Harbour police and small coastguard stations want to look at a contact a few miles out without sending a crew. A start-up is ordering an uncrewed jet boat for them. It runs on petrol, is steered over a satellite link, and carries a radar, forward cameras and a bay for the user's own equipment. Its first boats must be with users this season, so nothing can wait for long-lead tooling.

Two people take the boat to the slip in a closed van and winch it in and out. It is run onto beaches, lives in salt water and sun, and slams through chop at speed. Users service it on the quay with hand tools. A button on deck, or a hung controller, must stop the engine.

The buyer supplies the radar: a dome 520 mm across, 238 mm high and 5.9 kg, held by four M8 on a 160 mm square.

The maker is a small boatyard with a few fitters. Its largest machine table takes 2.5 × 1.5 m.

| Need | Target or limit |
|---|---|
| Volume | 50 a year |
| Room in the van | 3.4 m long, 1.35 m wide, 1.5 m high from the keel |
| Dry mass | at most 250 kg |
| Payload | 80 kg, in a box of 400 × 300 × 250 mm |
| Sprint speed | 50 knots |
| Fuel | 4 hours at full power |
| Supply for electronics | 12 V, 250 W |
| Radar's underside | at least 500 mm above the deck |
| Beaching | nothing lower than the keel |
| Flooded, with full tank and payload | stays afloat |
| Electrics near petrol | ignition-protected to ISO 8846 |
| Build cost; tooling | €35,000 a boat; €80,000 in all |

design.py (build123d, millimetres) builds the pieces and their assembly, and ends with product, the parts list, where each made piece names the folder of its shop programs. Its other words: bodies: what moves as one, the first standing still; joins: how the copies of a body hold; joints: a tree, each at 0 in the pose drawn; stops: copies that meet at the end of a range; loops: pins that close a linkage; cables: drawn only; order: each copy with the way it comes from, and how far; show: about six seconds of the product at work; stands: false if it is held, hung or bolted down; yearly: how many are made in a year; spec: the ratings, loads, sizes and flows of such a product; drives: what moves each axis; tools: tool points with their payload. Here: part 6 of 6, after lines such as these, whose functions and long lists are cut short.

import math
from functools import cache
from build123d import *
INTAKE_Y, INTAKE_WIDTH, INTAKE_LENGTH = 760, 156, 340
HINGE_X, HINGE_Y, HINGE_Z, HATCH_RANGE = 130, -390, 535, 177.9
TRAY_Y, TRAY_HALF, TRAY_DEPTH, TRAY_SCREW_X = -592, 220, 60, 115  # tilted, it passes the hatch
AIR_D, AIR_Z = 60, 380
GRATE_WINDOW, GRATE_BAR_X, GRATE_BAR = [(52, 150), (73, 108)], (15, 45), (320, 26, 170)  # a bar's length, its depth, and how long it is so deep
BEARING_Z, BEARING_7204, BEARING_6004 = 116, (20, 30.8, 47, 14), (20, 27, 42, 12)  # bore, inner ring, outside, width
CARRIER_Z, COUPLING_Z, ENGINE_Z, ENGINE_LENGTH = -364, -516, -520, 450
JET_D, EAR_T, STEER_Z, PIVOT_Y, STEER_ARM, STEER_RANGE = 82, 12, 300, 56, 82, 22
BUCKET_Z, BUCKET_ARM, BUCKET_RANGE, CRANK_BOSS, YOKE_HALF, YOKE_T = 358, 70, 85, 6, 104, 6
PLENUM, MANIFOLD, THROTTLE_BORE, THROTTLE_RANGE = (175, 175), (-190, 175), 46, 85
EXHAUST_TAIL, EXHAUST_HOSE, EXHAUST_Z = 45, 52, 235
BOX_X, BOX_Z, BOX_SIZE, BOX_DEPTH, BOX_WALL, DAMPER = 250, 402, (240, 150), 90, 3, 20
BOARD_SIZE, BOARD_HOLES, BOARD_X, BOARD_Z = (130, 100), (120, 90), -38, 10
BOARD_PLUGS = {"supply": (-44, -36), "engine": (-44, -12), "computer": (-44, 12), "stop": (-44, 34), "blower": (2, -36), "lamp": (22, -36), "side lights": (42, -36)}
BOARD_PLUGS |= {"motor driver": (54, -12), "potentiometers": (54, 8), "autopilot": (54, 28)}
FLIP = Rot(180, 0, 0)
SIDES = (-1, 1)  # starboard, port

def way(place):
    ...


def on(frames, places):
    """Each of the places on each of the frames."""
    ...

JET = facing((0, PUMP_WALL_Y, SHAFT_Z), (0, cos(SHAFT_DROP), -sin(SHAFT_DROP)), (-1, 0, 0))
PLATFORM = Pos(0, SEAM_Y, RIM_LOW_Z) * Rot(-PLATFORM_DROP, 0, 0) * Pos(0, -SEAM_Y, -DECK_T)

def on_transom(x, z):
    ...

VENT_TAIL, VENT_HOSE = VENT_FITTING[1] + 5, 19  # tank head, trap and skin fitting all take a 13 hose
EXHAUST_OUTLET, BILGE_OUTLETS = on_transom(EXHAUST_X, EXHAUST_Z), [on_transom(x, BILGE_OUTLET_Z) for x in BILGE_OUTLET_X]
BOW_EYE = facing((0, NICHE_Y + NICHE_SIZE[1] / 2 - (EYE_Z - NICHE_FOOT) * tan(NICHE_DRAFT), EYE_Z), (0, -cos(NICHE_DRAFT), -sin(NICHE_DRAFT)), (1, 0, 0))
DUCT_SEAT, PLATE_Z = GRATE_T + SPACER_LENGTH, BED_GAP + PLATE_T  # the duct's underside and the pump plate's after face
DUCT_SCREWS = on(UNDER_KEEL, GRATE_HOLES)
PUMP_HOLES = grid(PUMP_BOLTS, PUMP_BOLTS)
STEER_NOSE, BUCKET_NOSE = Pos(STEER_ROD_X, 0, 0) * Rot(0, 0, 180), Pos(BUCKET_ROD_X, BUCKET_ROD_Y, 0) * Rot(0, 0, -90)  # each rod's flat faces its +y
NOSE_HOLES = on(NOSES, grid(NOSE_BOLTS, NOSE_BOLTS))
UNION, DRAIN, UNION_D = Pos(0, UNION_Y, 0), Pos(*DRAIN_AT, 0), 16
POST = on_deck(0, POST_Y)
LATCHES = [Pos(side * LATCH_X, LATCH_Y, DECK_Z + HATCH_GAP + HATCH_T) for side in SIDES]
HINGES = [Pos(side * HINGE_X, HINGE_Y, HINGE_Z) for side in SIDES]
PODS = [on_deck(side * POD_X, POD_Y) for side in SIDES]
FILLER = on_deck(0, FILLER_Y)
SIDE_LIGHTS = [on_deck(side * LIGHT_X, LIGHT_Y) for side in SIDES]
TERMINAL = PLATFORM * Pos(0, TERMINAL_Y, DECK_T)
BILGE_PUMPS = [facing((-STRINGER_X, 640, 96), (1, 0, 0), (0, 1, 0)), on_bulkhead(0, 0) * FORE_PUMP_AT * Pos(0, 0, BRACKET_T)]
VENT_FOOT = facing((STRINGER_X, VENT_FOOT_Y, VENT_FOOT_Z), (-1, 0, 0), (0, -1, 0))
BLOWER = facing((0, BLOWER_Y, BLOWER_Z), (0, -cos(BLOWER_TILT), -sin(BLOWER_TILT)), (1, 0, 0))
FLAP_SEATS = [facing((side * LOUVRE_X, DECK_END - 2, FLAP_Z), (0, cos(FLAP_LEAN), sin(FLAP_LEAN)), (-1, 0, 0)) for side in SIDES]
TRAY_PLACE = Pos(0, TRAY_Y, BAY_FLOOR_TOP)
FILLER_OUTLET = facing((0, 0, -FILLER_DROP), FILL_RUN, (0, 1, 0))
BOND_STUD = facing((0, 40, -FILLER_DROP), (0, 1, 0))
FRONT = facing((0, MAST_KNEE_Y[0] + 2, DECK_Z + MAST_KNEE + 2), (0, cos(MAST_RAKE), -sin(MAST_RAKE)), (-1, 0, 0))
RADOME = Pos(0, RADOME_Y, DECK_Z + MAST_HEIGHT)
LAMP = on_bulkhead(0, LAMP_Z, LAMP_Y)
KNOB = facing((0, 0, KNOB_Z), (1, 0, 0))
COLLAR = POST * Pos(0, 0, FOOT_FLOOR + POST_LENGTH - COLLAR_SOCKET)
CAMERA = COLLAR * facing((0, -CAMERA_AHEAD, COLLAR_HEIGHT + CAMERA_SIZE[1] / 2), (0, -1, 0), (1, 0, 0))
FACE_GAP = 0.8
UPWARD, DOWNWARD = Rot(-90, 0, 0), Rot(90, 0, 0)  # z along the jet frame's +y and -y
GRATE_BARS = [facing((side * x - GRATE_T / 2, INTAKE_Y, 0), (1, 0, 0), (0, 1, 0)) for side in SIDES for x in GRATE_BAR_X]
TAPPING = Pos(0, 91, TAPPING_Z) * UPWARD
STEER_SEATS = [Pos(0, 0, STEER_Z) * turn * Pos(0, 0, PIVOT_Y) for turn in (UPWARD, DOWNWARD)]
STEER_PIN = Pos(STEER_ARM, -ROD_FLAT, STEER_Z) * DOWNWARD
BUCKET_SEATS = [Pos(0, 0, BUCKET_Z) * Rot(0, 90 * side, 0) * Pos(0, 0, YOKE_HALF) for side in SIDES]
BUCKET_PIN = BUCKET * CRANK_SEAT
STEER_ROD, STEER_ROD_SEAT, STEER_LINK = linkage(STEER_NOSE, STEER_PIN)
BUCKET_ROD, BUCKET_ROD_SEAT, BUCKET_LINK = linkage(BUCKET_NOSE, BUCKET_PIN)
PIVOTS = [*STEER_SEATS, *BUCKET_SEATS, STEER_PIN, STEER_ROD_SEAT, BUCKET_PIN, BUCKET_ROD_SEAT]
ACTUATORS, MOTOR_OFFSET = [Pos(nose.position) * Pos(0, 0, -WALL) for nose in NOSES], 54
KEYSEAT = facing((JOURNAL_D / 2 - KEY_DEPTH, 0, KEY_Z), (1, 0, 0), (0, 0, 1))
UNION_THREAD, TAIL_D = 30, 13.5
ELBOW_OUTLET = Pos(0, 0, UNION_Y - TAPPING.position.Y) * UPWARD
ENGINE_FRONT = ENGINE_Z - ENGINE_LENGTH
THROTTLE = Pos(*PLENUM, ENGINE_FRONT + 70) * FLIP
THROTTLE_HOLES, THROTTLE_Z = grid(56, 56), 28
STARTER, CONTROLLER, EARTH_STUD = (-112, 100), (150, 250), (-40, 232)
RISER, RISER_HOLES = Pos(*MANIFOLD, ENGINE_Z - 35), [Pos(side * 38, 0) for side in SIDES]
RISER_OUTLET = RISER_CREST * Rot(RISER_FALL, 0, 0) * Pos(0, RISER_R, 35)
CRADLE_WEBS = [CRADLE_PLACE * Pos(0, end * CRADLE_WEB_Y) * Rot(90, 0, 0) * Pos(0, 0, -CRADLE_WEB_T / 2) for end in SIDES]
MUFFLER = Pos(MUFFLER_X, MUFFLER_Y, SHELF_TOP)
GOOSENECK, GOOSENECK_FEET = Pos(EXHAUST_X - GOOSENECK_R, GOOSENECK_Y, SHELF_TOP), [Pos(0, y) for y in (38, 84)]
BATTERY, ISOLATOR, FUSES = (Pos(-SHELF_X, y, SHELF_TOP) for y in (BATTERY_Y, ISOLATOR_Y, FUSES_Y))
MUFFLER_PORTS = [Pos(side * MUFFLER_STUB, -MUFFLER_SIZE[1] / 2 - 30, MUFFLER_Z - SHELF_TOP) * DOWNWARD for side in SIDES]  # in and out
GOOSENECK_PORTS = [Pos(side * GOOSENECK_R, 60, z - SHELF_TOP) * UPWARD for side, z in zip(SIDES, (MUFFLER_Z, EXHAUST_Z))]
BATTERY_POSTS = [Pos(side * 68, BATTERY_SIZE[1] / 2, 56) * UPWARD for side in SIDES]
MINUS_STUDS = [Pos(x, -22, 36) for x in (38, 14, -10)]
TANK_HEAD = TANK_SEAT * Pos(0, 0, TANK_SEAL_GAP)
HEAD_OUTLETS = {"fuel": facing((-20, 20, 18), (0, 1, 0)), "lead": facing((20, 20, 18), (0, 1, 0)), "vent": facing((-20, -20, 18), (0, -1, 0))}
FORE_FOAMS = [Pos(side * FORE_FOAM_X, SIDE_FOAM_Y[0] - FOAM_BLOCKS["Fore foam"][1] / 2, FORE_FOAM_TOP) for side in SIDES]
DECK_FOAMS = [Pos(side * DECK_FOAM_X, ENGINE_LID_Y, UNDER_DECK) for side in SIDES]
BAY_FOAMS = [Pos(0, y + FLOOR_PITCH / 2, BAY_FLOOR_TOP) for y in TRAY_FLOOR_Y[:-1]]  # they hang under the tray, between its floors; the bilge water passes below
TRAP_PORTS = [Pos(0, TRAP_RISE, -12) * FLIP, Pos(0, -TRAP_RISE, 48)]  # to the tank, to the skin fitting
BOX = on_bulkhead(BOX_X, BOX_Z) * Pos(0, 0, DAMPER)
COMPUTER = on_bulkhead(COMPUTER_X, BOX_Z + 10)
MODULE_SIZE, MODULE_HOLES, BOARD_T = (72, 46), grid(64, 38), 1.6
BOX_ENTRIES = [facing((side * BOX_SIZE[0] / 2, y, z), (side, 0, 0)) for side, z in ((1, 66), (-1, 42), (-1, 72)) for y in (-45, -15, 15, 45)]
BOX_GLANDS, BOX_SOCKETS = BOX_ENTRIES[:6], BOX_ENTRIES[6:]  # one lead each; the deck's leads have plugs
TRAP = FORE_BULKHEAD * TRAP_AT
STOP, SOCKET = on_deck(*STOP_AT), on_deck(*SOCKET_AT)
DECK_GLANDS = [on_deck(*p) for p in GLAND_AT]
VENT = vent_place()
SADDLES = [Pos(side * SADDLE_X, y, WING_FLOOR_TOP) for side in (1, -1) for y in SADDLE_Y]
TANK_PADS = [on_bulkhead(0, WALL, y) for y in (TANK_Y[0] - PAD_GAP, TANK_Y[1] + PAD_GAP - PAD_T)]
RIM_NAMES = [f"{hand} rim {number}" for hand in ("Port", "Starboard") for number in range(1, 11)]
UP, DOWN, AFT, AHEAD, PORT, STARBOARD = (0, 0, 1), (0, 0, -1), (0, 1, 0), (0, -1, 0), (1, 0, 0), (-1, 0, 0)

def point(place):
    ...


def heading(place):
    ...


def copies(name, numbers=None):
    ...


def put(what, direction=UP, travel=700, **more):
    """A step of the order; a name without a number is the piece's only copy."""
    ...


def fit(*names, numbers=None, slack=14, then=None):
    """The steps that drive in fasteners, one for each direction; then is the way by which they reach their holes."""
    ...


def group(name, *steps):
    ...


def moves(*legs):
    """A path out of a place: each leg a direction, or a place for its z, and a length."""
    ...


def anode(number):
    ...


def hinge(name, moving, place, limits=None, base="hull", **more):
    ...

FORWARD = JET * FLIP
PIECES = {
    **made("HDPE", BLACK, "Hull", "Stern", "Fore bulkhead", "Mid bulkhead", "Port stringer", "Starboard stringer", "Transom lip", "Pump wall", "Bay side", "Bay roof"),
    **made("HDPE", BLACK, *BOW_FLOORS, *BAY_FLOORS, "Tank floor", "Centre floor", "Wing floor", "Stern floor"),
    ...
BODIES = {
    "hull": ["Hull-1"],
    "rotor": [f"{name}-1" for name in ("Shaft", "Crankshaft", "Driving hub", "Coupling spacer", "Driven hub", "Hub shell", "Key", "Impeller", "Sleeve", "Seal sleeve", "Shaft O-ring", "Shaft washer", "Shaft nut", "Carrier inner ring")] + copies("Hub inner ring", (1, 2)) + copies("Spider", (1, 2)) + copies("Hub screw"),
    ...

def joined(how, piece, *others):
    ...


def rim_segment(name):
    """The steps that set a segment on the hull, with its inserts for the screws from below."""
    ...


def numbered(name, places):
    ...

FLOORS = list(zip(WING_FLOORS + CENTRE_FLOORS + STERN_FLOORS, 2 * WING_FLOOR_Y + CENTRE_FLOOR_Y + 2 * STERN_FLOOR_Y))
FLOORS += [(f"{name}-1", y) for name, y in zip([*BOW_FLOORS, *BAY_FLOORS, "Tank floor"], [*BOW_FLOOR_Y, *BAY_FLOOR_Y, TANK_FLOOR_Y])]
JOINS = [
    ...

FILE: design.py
    *joined("press", "Engine lid frame-1", *copies("Engine lid nut")),
    *joined("press", "Mid bulkhead-1", *copies("Bulkhead nut")),
    *joined("press", "Ride plate-1", *copies("Ride plate nut")),
    *joined("press", "Starboard shelf-1", *copies("Shelf clinch nut")[:6]),
    *joined("press", "Port shelf-1", *copies("Shelf clinch nut")[6:]),
    *joined("press", "Impeller housing-1", "Wear ring-1"),
    # Seals and bearings are drawn at their nominal sizes, without their oversize
    *joined("press", "Pump plate-1", "Rod seal-1", "Rod seal-2"),
    *joined("press", "Stator-1", "Hub seal-1", "Hub seal-2", "Hub outer ring-1", "Hub outer ring-2"),
    *joined("press", "Seal carrier-1", "Shaft seal-1", "Shaft seal-2", "Carrier outer ring-1"),
    *joined("press", "Shaft-1", "Carrier inner ring-1"),  # a push fit, so that the pump draws out aft with its shaft
    *[[f"Bush-{2 * i + j}", member, "press"] for i, member in enumerate(("Steering nozzle-1", "Bucket-1", "Link-1", "Link-2")) for j in (1, 2)],
]

JOINTS = [
    # Thrust: impeller, shaft shoulder, shaft nut and washer, the hub's bearings, the stator's shoulder, pump housing, hull
    hinge("impeller", "rotor", JET * Pos(0, 0, BEARING_Z)),
    hinge("steering", "nozzle", JET * STEER_SEATS[0], [-STEER_RANGE, STEER_RANGE]),
    hinge("bucket", "bucket", JET * BUCKET_SEATS[1], [0, BUCKET_RANGE]),
    hinge("throttle", "throttle plate", JET * THROTTLE * Pos(0, 0, THROTTLE_Z) * Rot(0, 90, 0), [0, THROTTLE_RANGE]),
    hinge("radar", "antenna", RADOME * Pos(0, 0, 80)),
    {"name": "steering stroke", "type": "slide", "on": "hull", "moves": "steering rod", "at": point(JET * STEER_NOSE), "axis": heading(JET), "range": [-35, 35]},
    {"name": "bucket stroke", "type": "slide", "on": "hull", "moves": "bucket rod", "at": point(JET * BUCKET_NOSE), "axis": heading(JET), "range": [0, 96]},
    hinge("steering link", "steering link", JET * STEER_ROD_SEAT, base="steering rod"),
    hinge("bucket link", "bucket link", JET * BUCKET_ROD_SEAT, base="bucket rod"),
    # The hinges just carry the hatch; fully open it lies past centre on the filler cap
    hinge("hatch", "hatch", HINGES[0] * Rot(0, -90, 0), [0, HATCH_RANGE], after={"latch 1": 90, "latch 2": 90}, holds_by=["Fixed leaf-1", "Moving leaf-1"]),
    *[hinge(f"latch {i}", f"latch {i}", place, [0, 90], "hatch", holds_by=[f"Latch body-{i}", f"Latch handle-{i}"]) for i, place in enumerate(LATCHES, 1)],
]

SMALL_SPACERS = numbered("Small spacer", DUCT_SCREWS + NOSE_HOLES)

ORDER = [
    put("Hull"),
    put("Stern", AFT, 100),
    put("Pump wall"),
    put(copies("Bay side", (1, 2)), JET * UPWARD),
    put("Bay roof"),
    put(copies("Transom lip", (1, 2)), on_transom(0, 0), 30),
    put(["Fore bulkhead", "Mid bulkhead"]),
    put(["Port stringer", "Starboard stringer"]),
    put([name for name, _ in FLOORS]),
    put("Bow eye", BOW_EYE, 200),
    put("Eye backing", BOW_EYE * FLIP, 30),
    *fit("Bow eye nut"),
    put("Vent fitting", VENT, 60),
    put("Vent nut", VENT * FLIP, 50),
    put(["Exhaust fitting", "Bilge fitting-1", "Bilge fitting-2"], EXHAUST_OUTLET, 60),
    put(["Exhaust nut", "Fitting nut-1", "Fitting nut-2"], EXHAUST_OUTLET * FLIP, 50),
    put("Intake gasket"),
    put(SMALL_SPACERS[: len(DUCT_SCREWS)], UP, 20),
    put("Intake duct", path=moves((AHEAD, 8), (UP, 600))),
    group("grate", put("Grate"), put(numbered("Grate bar", GRATE_BARS), UP, 20)),
    put("@grate", DOWN, 40),
    *fit("Duct screw"),
    group("pump plate", put("Pump plate"), put(copies("Rod seal", (1, 2)), JET, 20), put("Anode", JET, 20), fit("Anode screw")),
    put("Pump gasket", JET, 600),
    put(SMALL_SPACERS[len(DUCT_SCREWS) :] + numbered("Large spacer", PUMP_HOLES), JET, 20),
    put("@pump plate", JET, 600),
    put(["Water union", "Drain socket"], JET, 80),
    *fit("Union nut", slack=40),
    put("Fitting nut-3", FORWARD, 25),
    put("Drain plug", JET, 20),
    *[group(f"rail {i}", put(f"Rail-{i}"), put(f"Engine mount-{i}", JET * UPWARD, 30), put(f"Mount shim-{i}", JET * UPWARD, 30), fit("Lower mount nut", numbers=[i])) for i in range(1, 5)],
    *[put(f"@rail {i}") for i in range(1, 5)],
    *fit("Rail washer", "Rail bolt", then=UP),
    *fit("Rail nut", slack=49.5, then=UP),
    *[put([f"Actuator-{i}", f"Actuator rod-{i}"], path=moves((FORWARD, 120), (UP, 500))) for i in (1, 2)],
    *fit("Actuator screw"),
    group("vent foot", put("Vent foot"), fit("Vent foot insert")),
    put("@vent foot"),
    put("Bilge pump-1"),
    *fit("Bilge pump screw"),
    group(
        "shaft seal",
        put("Seal carrier"),
        put("Shaft seal-1", FORWARD, 40),
        put("Shaft seal-2", FORWARD, 40),
        put(["Carrier inner ring", "Carrier outer ring"], FORWARD, 20),
        fit("Carrier screw"),
        put("Carrier O-ring", JET, 10),
    ),
    put("@shaft seal", path=moves((FORWARD, 20), (UP, 600))),
    *fit("Carrier bolt", slack=85, then=UP),
    group("tray", put("Payload tray"), put(numbered("Bay foam", BAY_FOAMS), DOWN, 20)),
    put("@tray"),
    *fit("Tray screw"),
    put(["Bow foam", "Side foam-1", "Side foam-2"]),
    *fit("Foam screw"),
    put(numbered("Fore foam", FORE_FOAMS)),
    put("Cross foam"),
    put("Vent trap", path=moves((AHEAD, 35), (UP, 300))),
    *fit("Trap screw", "Bulkhead nut"),
    group(
        "control box",
        put("Control box"),
        fit("Board insert", "Lid insert", "Box gland"),
        put(numbered("Box socket", BOX_SOCKETS), STARBOARD, 20),
        fit("Box gland nut"),
        put(copies("Damper", (1, 2, 3, 4)), AFT, 20),
        fit("Damper screw"),
        put(["Control board", "Autopilot", "Motor driver"], AHEAD, 80),
        fit("Board screw"),
        put("Box gasket", AHEAD, 20),
        put("Box lid", AHEAD, 20),
        fit("Lid screw"),
    ),
    put("@control box", path=moves((AHEAD, 20), (UP, 300))),
    *fit("Damper washer", "Damper bolt"),
    put([*numbered("Tank saddle", SADDLES), "Sump saddle", *numbered("Tank pad", TANK_PADS)]),
    group("tank", put("Tank"), put(["Tank flange", "Tank neck"], UP, 20), put("Tank gasket", UP, 10), put("Tank head", UP, 400), fit("Tank head screw")),
    put("@tank"),
    group("fore pump", put("Bilge pump-2"), put("Pump bracket", AFT, 20), fit("Bracket screw")),
    put("@fore pump"),
    put("Computer", path=moves((AHEAD, 35), (UP, 300))),
    *fit("Bulkhead screw", slack=80, then=UP),
    put(copies("Tank strap", (1, 2)), in_place="threaded"),
    group("fill hose", put("Fill hose"), *[put(f"Hose clip-{i}", FILLER * FILLER_OUTLET * turn, 45) for turn, pair in ((FLIP, (2, 1)), (Location(), (4, 3))) for i in pair]),
    put("@fill hose", FILLER * FILLER_OUTLET * FLIP, 50),
    put("Filler", FILLER * FILLER_OUTLET * FLIP, 50),
    *fit("Bond screw"),
    group("impeller housing", put("Impeller housing"), put("Wear ring", JET, 100), fit("Ring screw")),
    put("@impeller housing", JET, 550),
    group(
        "stator",
        put("Stator"),
        put("Hub seal-1", JET, 80),
        put("Hub seal-2", JET, 80),
        *[put([f"Hub inner ring-{i}", f"Hub outer ring-{i}"], JET, 60) for i in (1, 2)],
        put("Water elbow", JET * TAPPING, 20),
        anode(1),
    ),
    group("tail cone", put("Tail cone"), put("O-ring", FORWARD, 10)),
    group(
        "pump",
        put("Shaft"),
        put("Seal sleeve", FORWARD, 90),
        put("Key", JET * KEYSEAT, 20),
        put("Impeller", JET, 150),
        put("Shaft O-ring", JET, 70),
        put("Sleeve", JET, 80),
        put("@stator", JET, 80),
        fit("Shaft washer", "Shaft nut"),
        put("@tail cone", JET, 30),
        fit("Cone screw"),
    ),
    put("@pump", JET, 1000),  # ahead of the engine, so that a sleeve can back the carrier's inner ring
    group("nozzle", put("Steering nozzle"), *[put(f"Bush-{i + 1}", JET * PIVOTS[i] * FLIP, 20) for i in (0, 1)], anode(2)),
    group("venturi", put("Venturi"), put("@nozzle", JET, 50), *[put(f"Shoulder screw-{i + 1}", JET * PIVOTS[i], 30) for i in (0, 1)]),
    *[group(f"link {n}", put(f"Link-{n}"), *[put(f"Bush-{j + 1}", JET * PIVOTS[j] * FLIP, 20) for j in (i, i + 1)]) for n, i in ((1, 4), (2, 6))],
    put("@venturi", JET, 400),
    put("@link 1", JET * STEER_PIN, 150),
    *[put(f"Shoulder screw-{i + 1}", JET * PIVOTS[i], 27) for i in (4, 5)],
    put(copies("Yoke", (1, 2)), JET, 400),
    *fit("Pump bolt"),
    put("@link 2", JET * UPWARD, 25),
    put("Shoulder screw-8", path=moves((JET * BUCKET_ROD_SEAT, 27), (JET * UPWARD, 35), (JET, 500))),
    group("bucket", put("Bucket"), *[put(f"Bush-{i + 1}", JET * PIVOTS[i] * FLIP, 20) for i in (2, 3)], anode(3)),
    put("@bucket", JET, 300),
    *[put(f"Shoulder screw-{i + 1}", JET * PIVOTS[i], 30) for i in (2, 3)],
    *fit("Yoke nut"),
    put("Shoulder screw-7", JET * BUCKET_PIN, 27),
    group("cradle", put("Cradle"), put(numbered("Cradle web", CRADLE_WEBS), JET * DOWNWARD, 120)),
    group(
        "engine",
        put(["Engine", "Crankshaft"]),
        put("@cradle", JET * DOWNWARD, 120),
        fit("Engine bolt"),
        put(["Throttle body", "Throttle plate"], FORWARD, 80),
        put("Riser", JET, 30),
        fit("Throttle screw", "Riser bolt"),
        put(["Driving hub", "Spider-1", "Coupling spacer", "Spider-2", "Driven hub"], JET, 40),
    ),
    put("@engine", JET * UPWARD, 600),
    *fit("Upper mount nut"),
    put("Hub shell", path=moves((JET * DOWNWARD, 6), (PORT, 70), (JET * UPWARD, 500))),
    *fit("Hub screw"),
    put("Guard", path=moves((JET, 20), (JET * UPWARD, 400))),
    *fit("Guard screw"),
    group("ride plate", put("Ride plate"), fit("Ride plate nut")),
    put("@ride plate", DOWN, 100),
    *fit("Ride plate washer"),
    *fit("Ride plate bolt", slack=2, then=UP),
    group("starboard shelf", put("Starboard shelf"), fit("Shelf clinch nut", numbers=range(1, 7))),
    group("port shelf", put("Port shelf"), fit("Shelf clinch nut", numbers=range(7, 13))),
    put("@starboard shelf"),
    put("@port shelf"),
    *fit("Shelf screw"),
    put(["Muffler", "Gooseneck", "Battery", "Isolator", "Fuse block"]),
    put("Hold-down"),
    *fit("Foot screw", "Hold-down screw", slack=400),
    put("Sealing tape"),
    *[step for name in ("Rim bow", *RIM_NAMES) for step in rim_segment(name)],
    *fit("Rim bolt", "Rim washer", "Rim nut", "Flange screw"),
    *fit("Ledge insert"),
    group(
        "coaming",
        put("Middle coaming"),
        fit("Blower insert", "Flap insert"),
        put("Blower", BLOWER, 30),
        put(numbered("Louvre flap", FLAP_SEATS), FLAP_SEATS[0], 20),
        put(numbered("Flap strip", FLAP_SEATS), FLAP_SEATS[0], 20),
        fit("Blower screw", "Flap screw"),
        put(["Port coaming", "Starboard coaming"], UP, 150),
        fit("Coaming screw", "Coaming nut"),
    ),
    put("@coaming", UP, 300),
    *fit("Ledge screw"),
    *fit("Rim insert"),
    group("hatch", put("Hatch"), put("Hatch stiffener", DOWN, 20), fit("Stiffener screw"), *[put([f"Latch body-{i}", f"Latch handle-{i}"], UP, 40) for i in (1, 2)], put(copies("Latch nut", (1, 2)), DOWN, 30), *[put([f"Fixed leaf-{i}", f"Moving leaf-{i}"], UP, 30) for i in (1, 2)], fit("Hatch screw", "Hatch washer", "Hatch nut")),
    group("mast front", put("Mast front"), fit("Front nut"), put(["Lamp", "Lamp lens"], FRONT * FLIP, 30), fit("Lamp screw")),
    group("flag side", put("Starboard mast side"), put("Flag", PORT, 150), fit("Flag screw", "Flag washer", "Flag nut")),
    group("mast", put("@mast front"), put("Port mast side", PORT, 100), put("@flag side", STARBOARD, 250), fit("Front screw"), put(["Radome base", "Radome cover", "Radar antenna"], UP, 50), fit("Radome bolt")),
    group("camera face", put("Camera face"), put(copies("Camera", (1, 2)), CAMERA * FLIP, 20)),
    group(
        "camera",
        put("Camera housing"),
        fit("Housing insert", "Face insert"),
        put("Camera collar", POST * FLIP, 20),
        fit("Housing screw"),
        put("Camera gasket", CAMERA, 20),
        put("@camera face", CAMERA, 60),
        fit("Face screw"),
        put("Camera post", POST * FLIP, 30),
        fit("Collar screw"),
    ),
    group("camera foot", put("Camera foot"), fit("Foot insert"), put("Post O-ring", POST, 40)),
    group("lid frame", put("Engine lid frame"), fit("Engine lid nut"), put("Engine lid gasket", UP, 20)),
    group("hood", put("Hood"), fit("Hood insert")),
    *[group(f"pod {i + 1}", put(f"Pod-{i + 1}"), fit("Pod insert", numbers=range(4 * i + 1, 4 * i + 5))) for i in (0, 1)],
    group(
        "deck",
        put("Deck"),
        put(["Hatch frame", *copies("Deck beam", (1, 2, 3))], DOWN, 150),
        put("@lid frame", DOWN, 150),
        put("Engine lid", UP, 20),
        fit("Engine lid screw"),
        put("Deck gasket", DOWN, 150),
        put("Hatch gasket", UP, 20),
        put("@hatch", UP, 60),
        fit("Hinge screw"),
        put(copies("Latch cam", (1, 2)), DOWN, 120),
        fit("Cam screw"),
        put([*copies("Antenna", (1, 2)), *copies("Side light", (1, 2)), "Stop button", "Service socket"], UP, 60),
        fit("Deck gland", "Stem nut"),
        put("@pod 1", UP, 60),
        put("@pod 2", UP, 60),
        put("Air duct", DOWN, 160),
        put("@hood", UP, 60),
        fit("Pod screw", "Hood screw"),
        put("@mast", path=moves((UP, 5), (AHEAD, 200), (UP, 500))),
        put(copies("Mast backing", (1, 2)), DOWN, 130),
        fit("Mast screw"),
        put(numbered("Deck foam", DECK_FOAMS), DOWN, 130),
        put("@camera foot", POST, 60),
        put("Foot backing", POST * FLIP, 130),
        fit("Camera foot screw"),
        put("@camera", POST, 80),
        put("Knob", POST * KNOB, 20),
    ),
    put("@deck", UP, 400),
    *fit("Filler screw"),
    put("Filler cap", UP, 30),
    group(
        "platform",
        put("Platform"),
        put("Platform gasket", PLATFORM * FLIP, 20),
        put("Satellite terminal", PLATFORM, 30),
        *[put([f"Port ring-{i}", f"Port lid-{i}"], PLATFORM, 30) for i in (1, 2)],
        fit("Terminal screw", "Port screw", "Port nut"),
        put(["Platform foam", "Stern foam"], PLATFORM * FLIP, 20),
    ),
    put("@platform", PLATFORM, 200),
    *fit("Deck screw", "Platform screw"),
]


def cable(d, finish, *points):
    """A lead or hose. It leaves its first place along z and meets its last against z; a point between is (x, y, z) or (x, y, z, heading)."""
    spots = [p.position if isinstance(p, Location) else Vector(p[:3]) for p in points]
    through = []
    for i, (p, spot) in enumerate(zip(points, spots)):
        if isinstance(p, Location):
            direction = way(p) * (-1 if i == len(points) - 1 else 1)
        else:
            direction = Vector(p[3]) if len(p) > 3 else (spot - spots[i - 1]).normalized() + (spots[i + 1] - spot).normalized()
        through.append(["hull", [round(v, 2) for v in spot], [round(v, 4) for v in direction.normalized()]])
    return {"d": d, "finish": finish, "through": through}


def in_box(x, y):
    """A terminal on the board, the autopilot or the driver."""
    return BOX * Pos(x, y, BOARD_Z + (BOARD_T + 6 if x < 30 else 18 if y > 0 else 16))


def out_of_box(number):
    """Through one of the control box's glands."""
    return [BOX * BOX_ENTRIES[number] * Pos(0, 0, z) for z in (-8, 25)]


def behind_socket(number):
    return BOX * BOX_ENTRIES[number] * Pos(0, 0, -11) * FLIP


def plugged(number):
    return BOX * BOX_ENTRIES[number] * Pos(0, 0, 30)


def beside(way, dx, dz):
    return [(x + dx, y, z + dz, *rest) for x, y, z, *rest in way]


def plug(name):
    return BOARD_X + BOARD_PLUGS[name][0], BOARD_PLUGS[name][1]


def stem(place, x=0):
    return place * Pos(x, 0, -16) * FLIP


def lug(stud, turn):
    """A lead leaves the side of an upright stud, turned from port toward aft."""
    return stud * Rot(0, 0, turn) * Pos(5, 0, -5) * Rot(0, 90, 0)


def on_engine(x, y, z, turn=Location()):
    return JET * Pos(x, y, z) * turn


def on_computer(side, y, z=24):
    return COMPUTER * Pos(side * 90, y, z) * Rot(0, side * 90, 0)


RED, LEAD, HOSE = "red plastic", "black plastic", "black rubber"
PLUS, MINUS = (BATTERY * post * Pos(0, 0, 10) for post in BATTERY_POSTS)
ISOLATOR_IN, ISOLATOR_OUT = (ISOLATOR * Pos(side * 34, -12, 60) for side in SIDES)
LIVE_WAYS = [ISOLATOR * Pos(x, 16, 56) for x in (-38, -30)]
FUSE_WAYS, MINUS_BAR = [FUSES * Pos(12 * i - 42, 22, 26) for i in range(8)], on(FUSES, MINUS_STUDS)
PLUGS = [JET * place * Pos(0, MOTOR_OFFSET, -262) * FLIP for place in ACTUATORS]
LAMP_PLUG, RADAR_PLUG = LAMP * Pos(0, -20, -36) * FLIP, RADOME * Pos(0, 120, -18) * FLIP
PUMP_LEADS, PUMP_RETURNS = (on(BILGE_PUMPS, Pos(x, 40, 42) * UPWARD) for x in (-5, 5))
PUMP_OUTLETS = on(BILGE_PUMPS, Pos(52, 10, 42) * Rot(0, 90, 0))
AFT_PUMP_WAY = [(-280, 900, 262), (-215, 710, 235), (-162, 645, 185)]
FORE_PUMP_WAY = [(-300, 900, 275), (-275, 700, 340), (-266, 480, 428), (-370, 300, 428), (-402, -256, 452, AHEAD), (-385, -330, 420), (-220, -336, 326), (-30, -314, 200)]
SLACK_LOOP = [(-100, 720, 574, PORT), (-70, 714, 549, DOWN), (-93, 706, 525, STARBOARD), (-115, 698, 548, UP)]
TANK_PORTS = {name: TANK_HEAD * outlet * Pos(0, 0, 28) for name, outlet in HEAD_OUTLETS.items()}

# Each lead holds its own return, except the battery's heavy ones and the bilge pumps'; the deck's leads are plugged in through the hatch.
# Cable clips, the clips of these hoses and the plugs on bought units aren't drawn
# Supply: generator 12 V 35 A and battery 18 Ah -> 150 A fuse and isolator -> starter (100 A) and fuse block.
# Battery -> always-live 10 A fuse -> both bilge pumps (1.5 mm2) -> the fuse block's minus bar -> battery minus.
# Static bond: deck (bare under the filler's flange) -> filler -> green lead (6 mm2) -> engine block -> battery minus.
# Fuse block 40 A -> motor driver (6 mm2; 2 x 15 A, 22 A peak) -> actuators and their brakes; their potentiometers go to the board.
# Fuse block 10 A -> board (1.5 mm2): 5 V 1 A for Pico and autopilot, switches for lamp, side lights and blower, CAN to the engine's controller.
# Fuse block 15 A -> computer (2.5 mm2) -> a fuse for each of radar (3 A), terminal (5 A) and cameras (0.5 A); the service socket has no supply.
# Fuse block 20 A -> the engine's controller (2.5 mm2) -> coils, injectors, throttle, starter relay, fuel pump and sensors.
# Stop button, the Pico's switch and the watchdog's switch lie in series with the coil of the board's sealed relay, which
# feeds the ignition input of the engine's controller and the motor driver's enable (0.3 A, behind a 1 A fuse).
# The blower runs for four minutes before each start, and while the engine idles.
CABLES = [
    cable(9, RED, PLUS, lug(ISOLATOR_IN, -150)),
    cable(9, RED, lug(ISOLATOR_OUT, -10), (-232, 1130, 228), (-224, 1030, 255), (-170, 900, 264), (-61, 640, 250), (26, 558, 235), (85, 545, 242), on_engine(*STARTER, ENGINE_Z - 24)),
    cable(9, LEAD, MINUS, (-281, 1130, 250), (-298, 1093, 293), (-255, 900, 250), (-230, 720, 215), (-105, 560, 175), on_engine(98, 20, ENGINE_Z - 25)),
    cable(8, RED, lug(ISOLATOR_OUT, 70), (-292, 1205, 227), FUSE_WAYS[6]),
    cable(8, LEAD, MINUS, (-248, 1140, 205), (-271, 1190, 232), MINUS_BAR[0]),
    cable(4, RED, LIVE_WAYS[1], (-350, 1130, 252), *AFT_PUMP_WAY, PUMP_LEADS[0]),
    cable(4, RED, LIVE_WAYS[0], (-362, 1130, 258), *FORE_PUMP_WAY, PUMP_LEADS[1]),
    cable(4, LEAD, MINUS_BAR[1], (-318, 1165, 245), *beside(AFT_PUMP_WAY, 4, 5), PUMP_RETURNS[0]),
    cable(4, LEAD, MINUS_BAR[2], (-340, 1165, 248), *beside(FORE_PUMP_WAY, 0, 5), PUMP_RETURNS[1]),
    cable(5, "green plastic", FILLER * BOND_STUD * Pos(0, 0, 2.75), (25, -45, 466), (66, 10, 470), (50, 62, 420), on_engine(*EARTH_STUD, ENGINE_FRONT + 35, FLIP)),
    cable(7, RED, FUSE_WAYS[0], (-368, 1205, 255), (-310, 920, 290), (-278, 780, 330), (-268, 520, 428), (-380, 300, 428), (-412, -256, 441, AHEAD), (-393, -295, 414), on_computer(-1, -10)),
    cable(6, RED, FUSE_WAYS[4], (-322, 1205, 250), (-275, 920, 280), (-225, 700, 320), (-165, 500, 392), on_engine(*CONTROLLER, ENGINE_FRONT + 300)),
    cable(6, RED, in_box(*plug("supply")), *out_of_box(4), (62, -300, 375), (49, -256, 424, AFT), (25, -129, 428), (5, -20, 432), (-100, 150, 468), (-235, 500, 435), (-255, 760, 330), (-290, 920, 288), (-356, 1197, 255), FUSE_WAYS[1]),
    cable(9, RED, in_box(58, -44), *out_of_box(0), (449, -332, 395), (446, -256, 442, AFT), (440, 300, 430), (300, 600, 432), (230, 780, 400), (-100, 900, 330), (-300, 1000, 300), (-340, 1205, 258), FUSE_WAYS[3]),
    cable(8, LEAD, in_box(62, -22), *out_of_box(1), (436, -325, 412), (432, -256, 440, AFT), (425, 300, 430), (290, 545, 432), (246, 600, 375), (185, 645, 305), (60, 680, 240), (-62, 672, 215), (-118, 715, 186), PLUGS[0]),
    cable(8, LEAD, in_box(52, -10), *out_of_box(2), (439, -305, 440), (440, -256, 456, AFT), (410, 300, 430), (300, 520, 432), (258, 580, 385), (235, 630, 285), (160, 700, 243), PLUGS[1]),
    cable(4, LEAD, in_box(*plug("blower")), (262, -330, 390), *out_of_box(3), (422, -305, 455), (425, -256, 458, AFT), (395, 300, 428), (290, 520, 440), (120, 740, 450), BLOWER * Pos(42, 0, 50) * Rot(0, 90, 0)),
    cable(6, LEAD, in_box(*plug("engine")), *out_of_box(5), (55, -310, 395), (32, -256, 424, AFT), (8, -129, 428), (-15, -20, 430), (-120, 140, 415), on_engine(*CONTROLLER, ENGINE_FRONT + 140, FLIP)),
    *[cable(3, LEAD, in_box(*plug(name)), (BOX_X + 30, -322, BOX_Z + (plug(name)[1] + y) / 2, PORT), in_box(x, y)) for name, x, y in (("motor driver", 48, -22), ("potentiometers", 44, -10), ("autopilot", 48, 28))],
    *[cable(4, LEAD, in_box(*plug(name)), behind_socket(number)) for number, name in enumerate(("computer", "stop", "lamp", "side lights"), 6)],
    *[cable(3, LEAD, in_box(60, y), (BOX_X + 20, -350, BOX_Z + y, STARBOARD), behind_socket(number)) for number, y in ((10, 18), (11, 42))],
    cable(5, LEAD, on_engine(CONTROLLER[0] + 35, CONTROLLER[1], ENGINE_FRONT + 140, FLIP), (-215, 170, 405), (-263, 134, 368), (-248, 118, 342), JET * THROTTLE * Pos(52, 0, 29) * Rot(0, 90, 0)),
    cable(5, LEAD, TANK_PORTS["lead"], (110, 20, 460), (0, 80, 462), (-105, 135, 440), on_engine(CONTROLLER[0] - 35, CONTROLLER[1], ENGINE_FRONT + 140, FLIP)),
    cable(5, LEAD, plugged(6), on_computer(1, -10, 38)),
    cable(5, LEAD, plugged(7), (72, -295, 458), (85, -256, 470), (190, -150, 478), (228, -120, 484), stem(STOP)),
    cable(5, LEAD, plugged(8), (40, -335, 375), (5, -256, 425, AFT), (-12, -129, 428), (-35, -20, 440), (-125, 150, 458), (-148, 500, 462), (-143, 735, 476), Pos(0, 0, -9) * DECK_GLANDS[1], Pos(0, 0, 26) * DECK_GLANDS[1], *SLACK_LOOP, (-85, 640, 622), (-30, 480, 760), (-6, 450, 930), (0, 430, 995), LAMP_PLUG),
    cable(4, LEAD, plugged(9), (-100, -370, 440), (-265, -420, 470), (-285, -560, 470), (-335, -636, 476), stem(SIDE_LIGHTS[0], -3)),
    cable(4, LEAD, stem(SIDE_LIGHTS[0], 3), (-338, -668, 478), (-270, -800, 470), (-180, -858, 478, PORT), (180, -858, 478, PORT), (270, -800, 470), (340, -666, 478), stem(SIDE_LIGHTS[1])),
    cable(4, LEAD, plugged(10), (-100, -360, 460), (-260, -410, 482), (-275, -560, 484), (-309, -800, 480), stem(PODS[0])),
    cable(4, LEAD, plugged(11), (80, -375, 465), (130, -400, 485), (275, -460, 482), (300, -700, 480), (322, -805, 480), stem(PODS[1])),
    cable(8, LEAD, on_computer(1, 46, 30), (-40, -256, 454, AFT), (-72, -195, 443), (-66, -129, 430), (-85, -20, 440), (-150, 150, 452), (-168, 480, 462), (-175, 725, 468), Pos(0, 0, -9) * DECK_GLANDS[0], Pos(0, 0, 26) * DECK_GLANDS[0], (-140, 745, 610), (-30, 700, 745), (0, 720, 950), RADAR_PLUG),
    cable(7, LEAD, on_computer(1, 28, 30), (-85, -256, 438, AFT), (-52, -129, 429), (-68, -20, 438), (-135, 150, 446), (-140, 500, 440), (-100, 800, 370), (-70, 895, 355), (-35, 975, 295), (-5, 1060, 276, AFT), (0, 1190, 275, AFT), (0, 1224, 310, UP), stem(TERMINAL)),
    cable(5, LEAD, on_computer(1, 10, 30), (-80, -256, 425, AFT), (-35, -129, 428), (-50, -20, 445), (20, 110, 474), (140, 200, 476), (140, 620, 482), (92, 755, 474), stem(SOCKET)),
    *[
        cable(5, LEAD, on_computer(-1, 40 + 5 * side, 44), (-372, -335, 462 + 5 * side), (-300, -430, 490 + 5 * side), (-266, -600, 494 + 4 * side), (-240, -896, 485 + 4 * side, AHEAD), (-170, -1030, 478 + 4 * side), (-30, -1140, 472 + 4 * side), POST * Pos(-3 * side, 0, -12), COLLAR * Pos(-3 * side, 0, 36), CAMERA * Pos(-16 * side, 10, FACE_GAP - 46.5) * DOWNWARD)
        for side in SIDES
    ],
    # Hoses: fuel, tank vent, bilge air (corrugated), exhaust, bilge water, cooling water
    cable(12, HOSE, TANK_PORTS["fuel"], (85, -15, 448), (-51, 58, 401), on_engine(60, 232, ENGINE_FRONT + 20, FLIP)),
    cable(VENT_HOSE, HOSE, TANK_PORTS["vent"], (70, -256, 490), (-20, -345, 492), (-200, -375, 492), (-280, -470, 455), (-290, -650, 450), (-300, -790, 462), TRAP * TRAP_PORTS[0] * Pos(0, 0, 18)),
    cable(VENT_HOSE, HOSE, TRAP * TRAP_PORTS[1] * Pos(0, 0, 18), (-288, -1017, 446), (-146, -1075, 490), (-127, -1143, 467), VENT * Pos(0, 0, -50) * FLIP),
    cable(64, "grey plastic", BLOWER * Pos(0, 0, 125), (64, 607, 306), VENT_FOOT * Pos(0, 40, AIR_D / 2 + 7) * UPWARD),
    cable(EXHAUST_HOSE, HOSE, JET * RISER * RISER_OUTLET, MUFFLER * MUFFLER_PORTS[0]),
    cable(EXHAUST_HOSE, HOSE, MUFFLER * MUFFLER_PORTS[1], GOOSENECK * GOOSENECK_PORTS[0]),
    cable(EXHAUST_HOSE, HOSE, GOOSENECK * GOOSENECK_PORTS[1], EXHAUST_OUTLET * Pos(0, 0, -50) * FLIP),
    cable(25, HOSE, PUMP_OUTLETS[0], (-162, 754, 127), (-208, 851, 242), (-242, 948, 328), (-251, 1076, 306), BILGE_OUTLETS[0] * Pos(0, 0, -50) * FLIP),
    cable(25, HOSE, PUMP_OUTLETS[1], (152, -314, 158), (99, -335, 284), (-200, -344, 344), (-353, -360, 425), (-418, -256, 461, AFT), (-436, 100, 436), (-428, 430, 438), (-335, 565, 440), (-253, 720, 410), (-330, 920, 325), (-420, 1120, 290), BILGE_OUTLETS[1] * Pos(0, 0, -50) * FLIP),
    cable(19, HOSE, JET * TAPPING * ELBOW_OUTLET * Pos(0, 0, 32), JET * UNION * Pos(0, 0, PLATE_Z + 28)),
    cable(19, HOSE, JET * UNION * Pos(0, 0, PLATE_Z - UNION_THREAD - 22) * FLIP, (-40, 760, 258), on_engine(50, 125, ENGINE_Z + 14)),
]

JET_FLOW = {"of": "water", "bar": 3, "in": [0, INTAKE_Y, GRATE_BAR[1] + 12], "out": point(JET * Pos(0, 0, STEER_Z - 5)), "bore": 20}

product = {
    "name": "Uncrewed jet boat",
    "yearly": 50,
    "pieces": PIECES,
    "bodies": BODIES,
    "joins": JOINS,
    "joints": JOINTS,
    "stops": [{"joint": "hatch", "at": HATCH_RANGE, "between": ["Hatch-1", "Filler cap-1"]}],
    "loops": [{"between": [link, body], "at": point(JET * pin), "axis": heading(JET * pin)} for link, body, pin in (("steering link", "nozzle", STEER_PIN), ("bucket link", "bucket", BUCKET_PIN))],
    "drives": [
        {"joint": "impeller", "by": ["Engine-1", "Crankshaft-1"], "rated": 60, "peak": 70, "speed": 43200},
        {"joint": "steering", "by": ["Actuator-1", "Actuator rod-1"], "rated": 115, "peak": 175, "speed": 42, "brake": True},
        {"joint": "bucket", "by": ["Actuator-2", "Actuator rod-2"], "rated": 80, "peak": 120, "speed": 53, "brake": True},  # the engine is held to 3500 rpm while the bucket is down
        {"joint": "throttle", "by": ["Throttle body-1", "Throttle plate-1"], "rated": 1.5, "peak": 2, "speed": 340},
        {"joint": "radar", "by": ["Radome base-1", "Radar antenna-1"], "rated": 0.3, "peak": 0.6, "speed": 288},
    ],
    "tools": [{"on": "Payload tray-1", "at": point(TRAY_PLACE * Pos(0, 0, TRAY_DEPTH / 2)), "payload_kg": 80}],  # with this and a full tank it floats within 1.5 degrees of level
    "stands": False,  # it floats, and ashore it lies in a cradle
    "cables": CABLES,
    "order": ORDER,
    "show": [
        {"move": {"latch 1": 90, "latch 2": 90}, "seconds": 0.4},
        {"move": {"hatch": 80}, "seconds": 0.8},
        {"move": {"hatch": 0}, "seconds": 0.8},
        {"move": {"latch 1": 0, "latch 2": 0}, "seconds": 0.4},
        {"light": True, "seconds": 0.3},
        {"move": {"throttle": 85, "impeller": 720, "radar": 240}, "seconds": 0.9, "steady": True},
        {"move": {"steering": 22, "impeller": 1440, "radar": 420}, "seconds": 0.7, "steady": True},
        {"move": {"steering": -22, "impeller": 2520, "radar": 700}, "seconds": 1.1, "steady": True},
        {"move": {"steering": 0, "throttle": 20, "bucket": 85, "impeller": 3600, "radar": 1140}, "seconds": 1.6, "steady": True},
        {"move": {"throttle": 0, "bucket": 0, "impeller": 4320, "radar": 1440}, "seconds": 1.6, "steady": True},
    ],
    "spec": {"size": [3050, 1184, 1318], "grams": 185000, "volts": 12, "watts": 250, "flows": [JET_FLOW]},
}
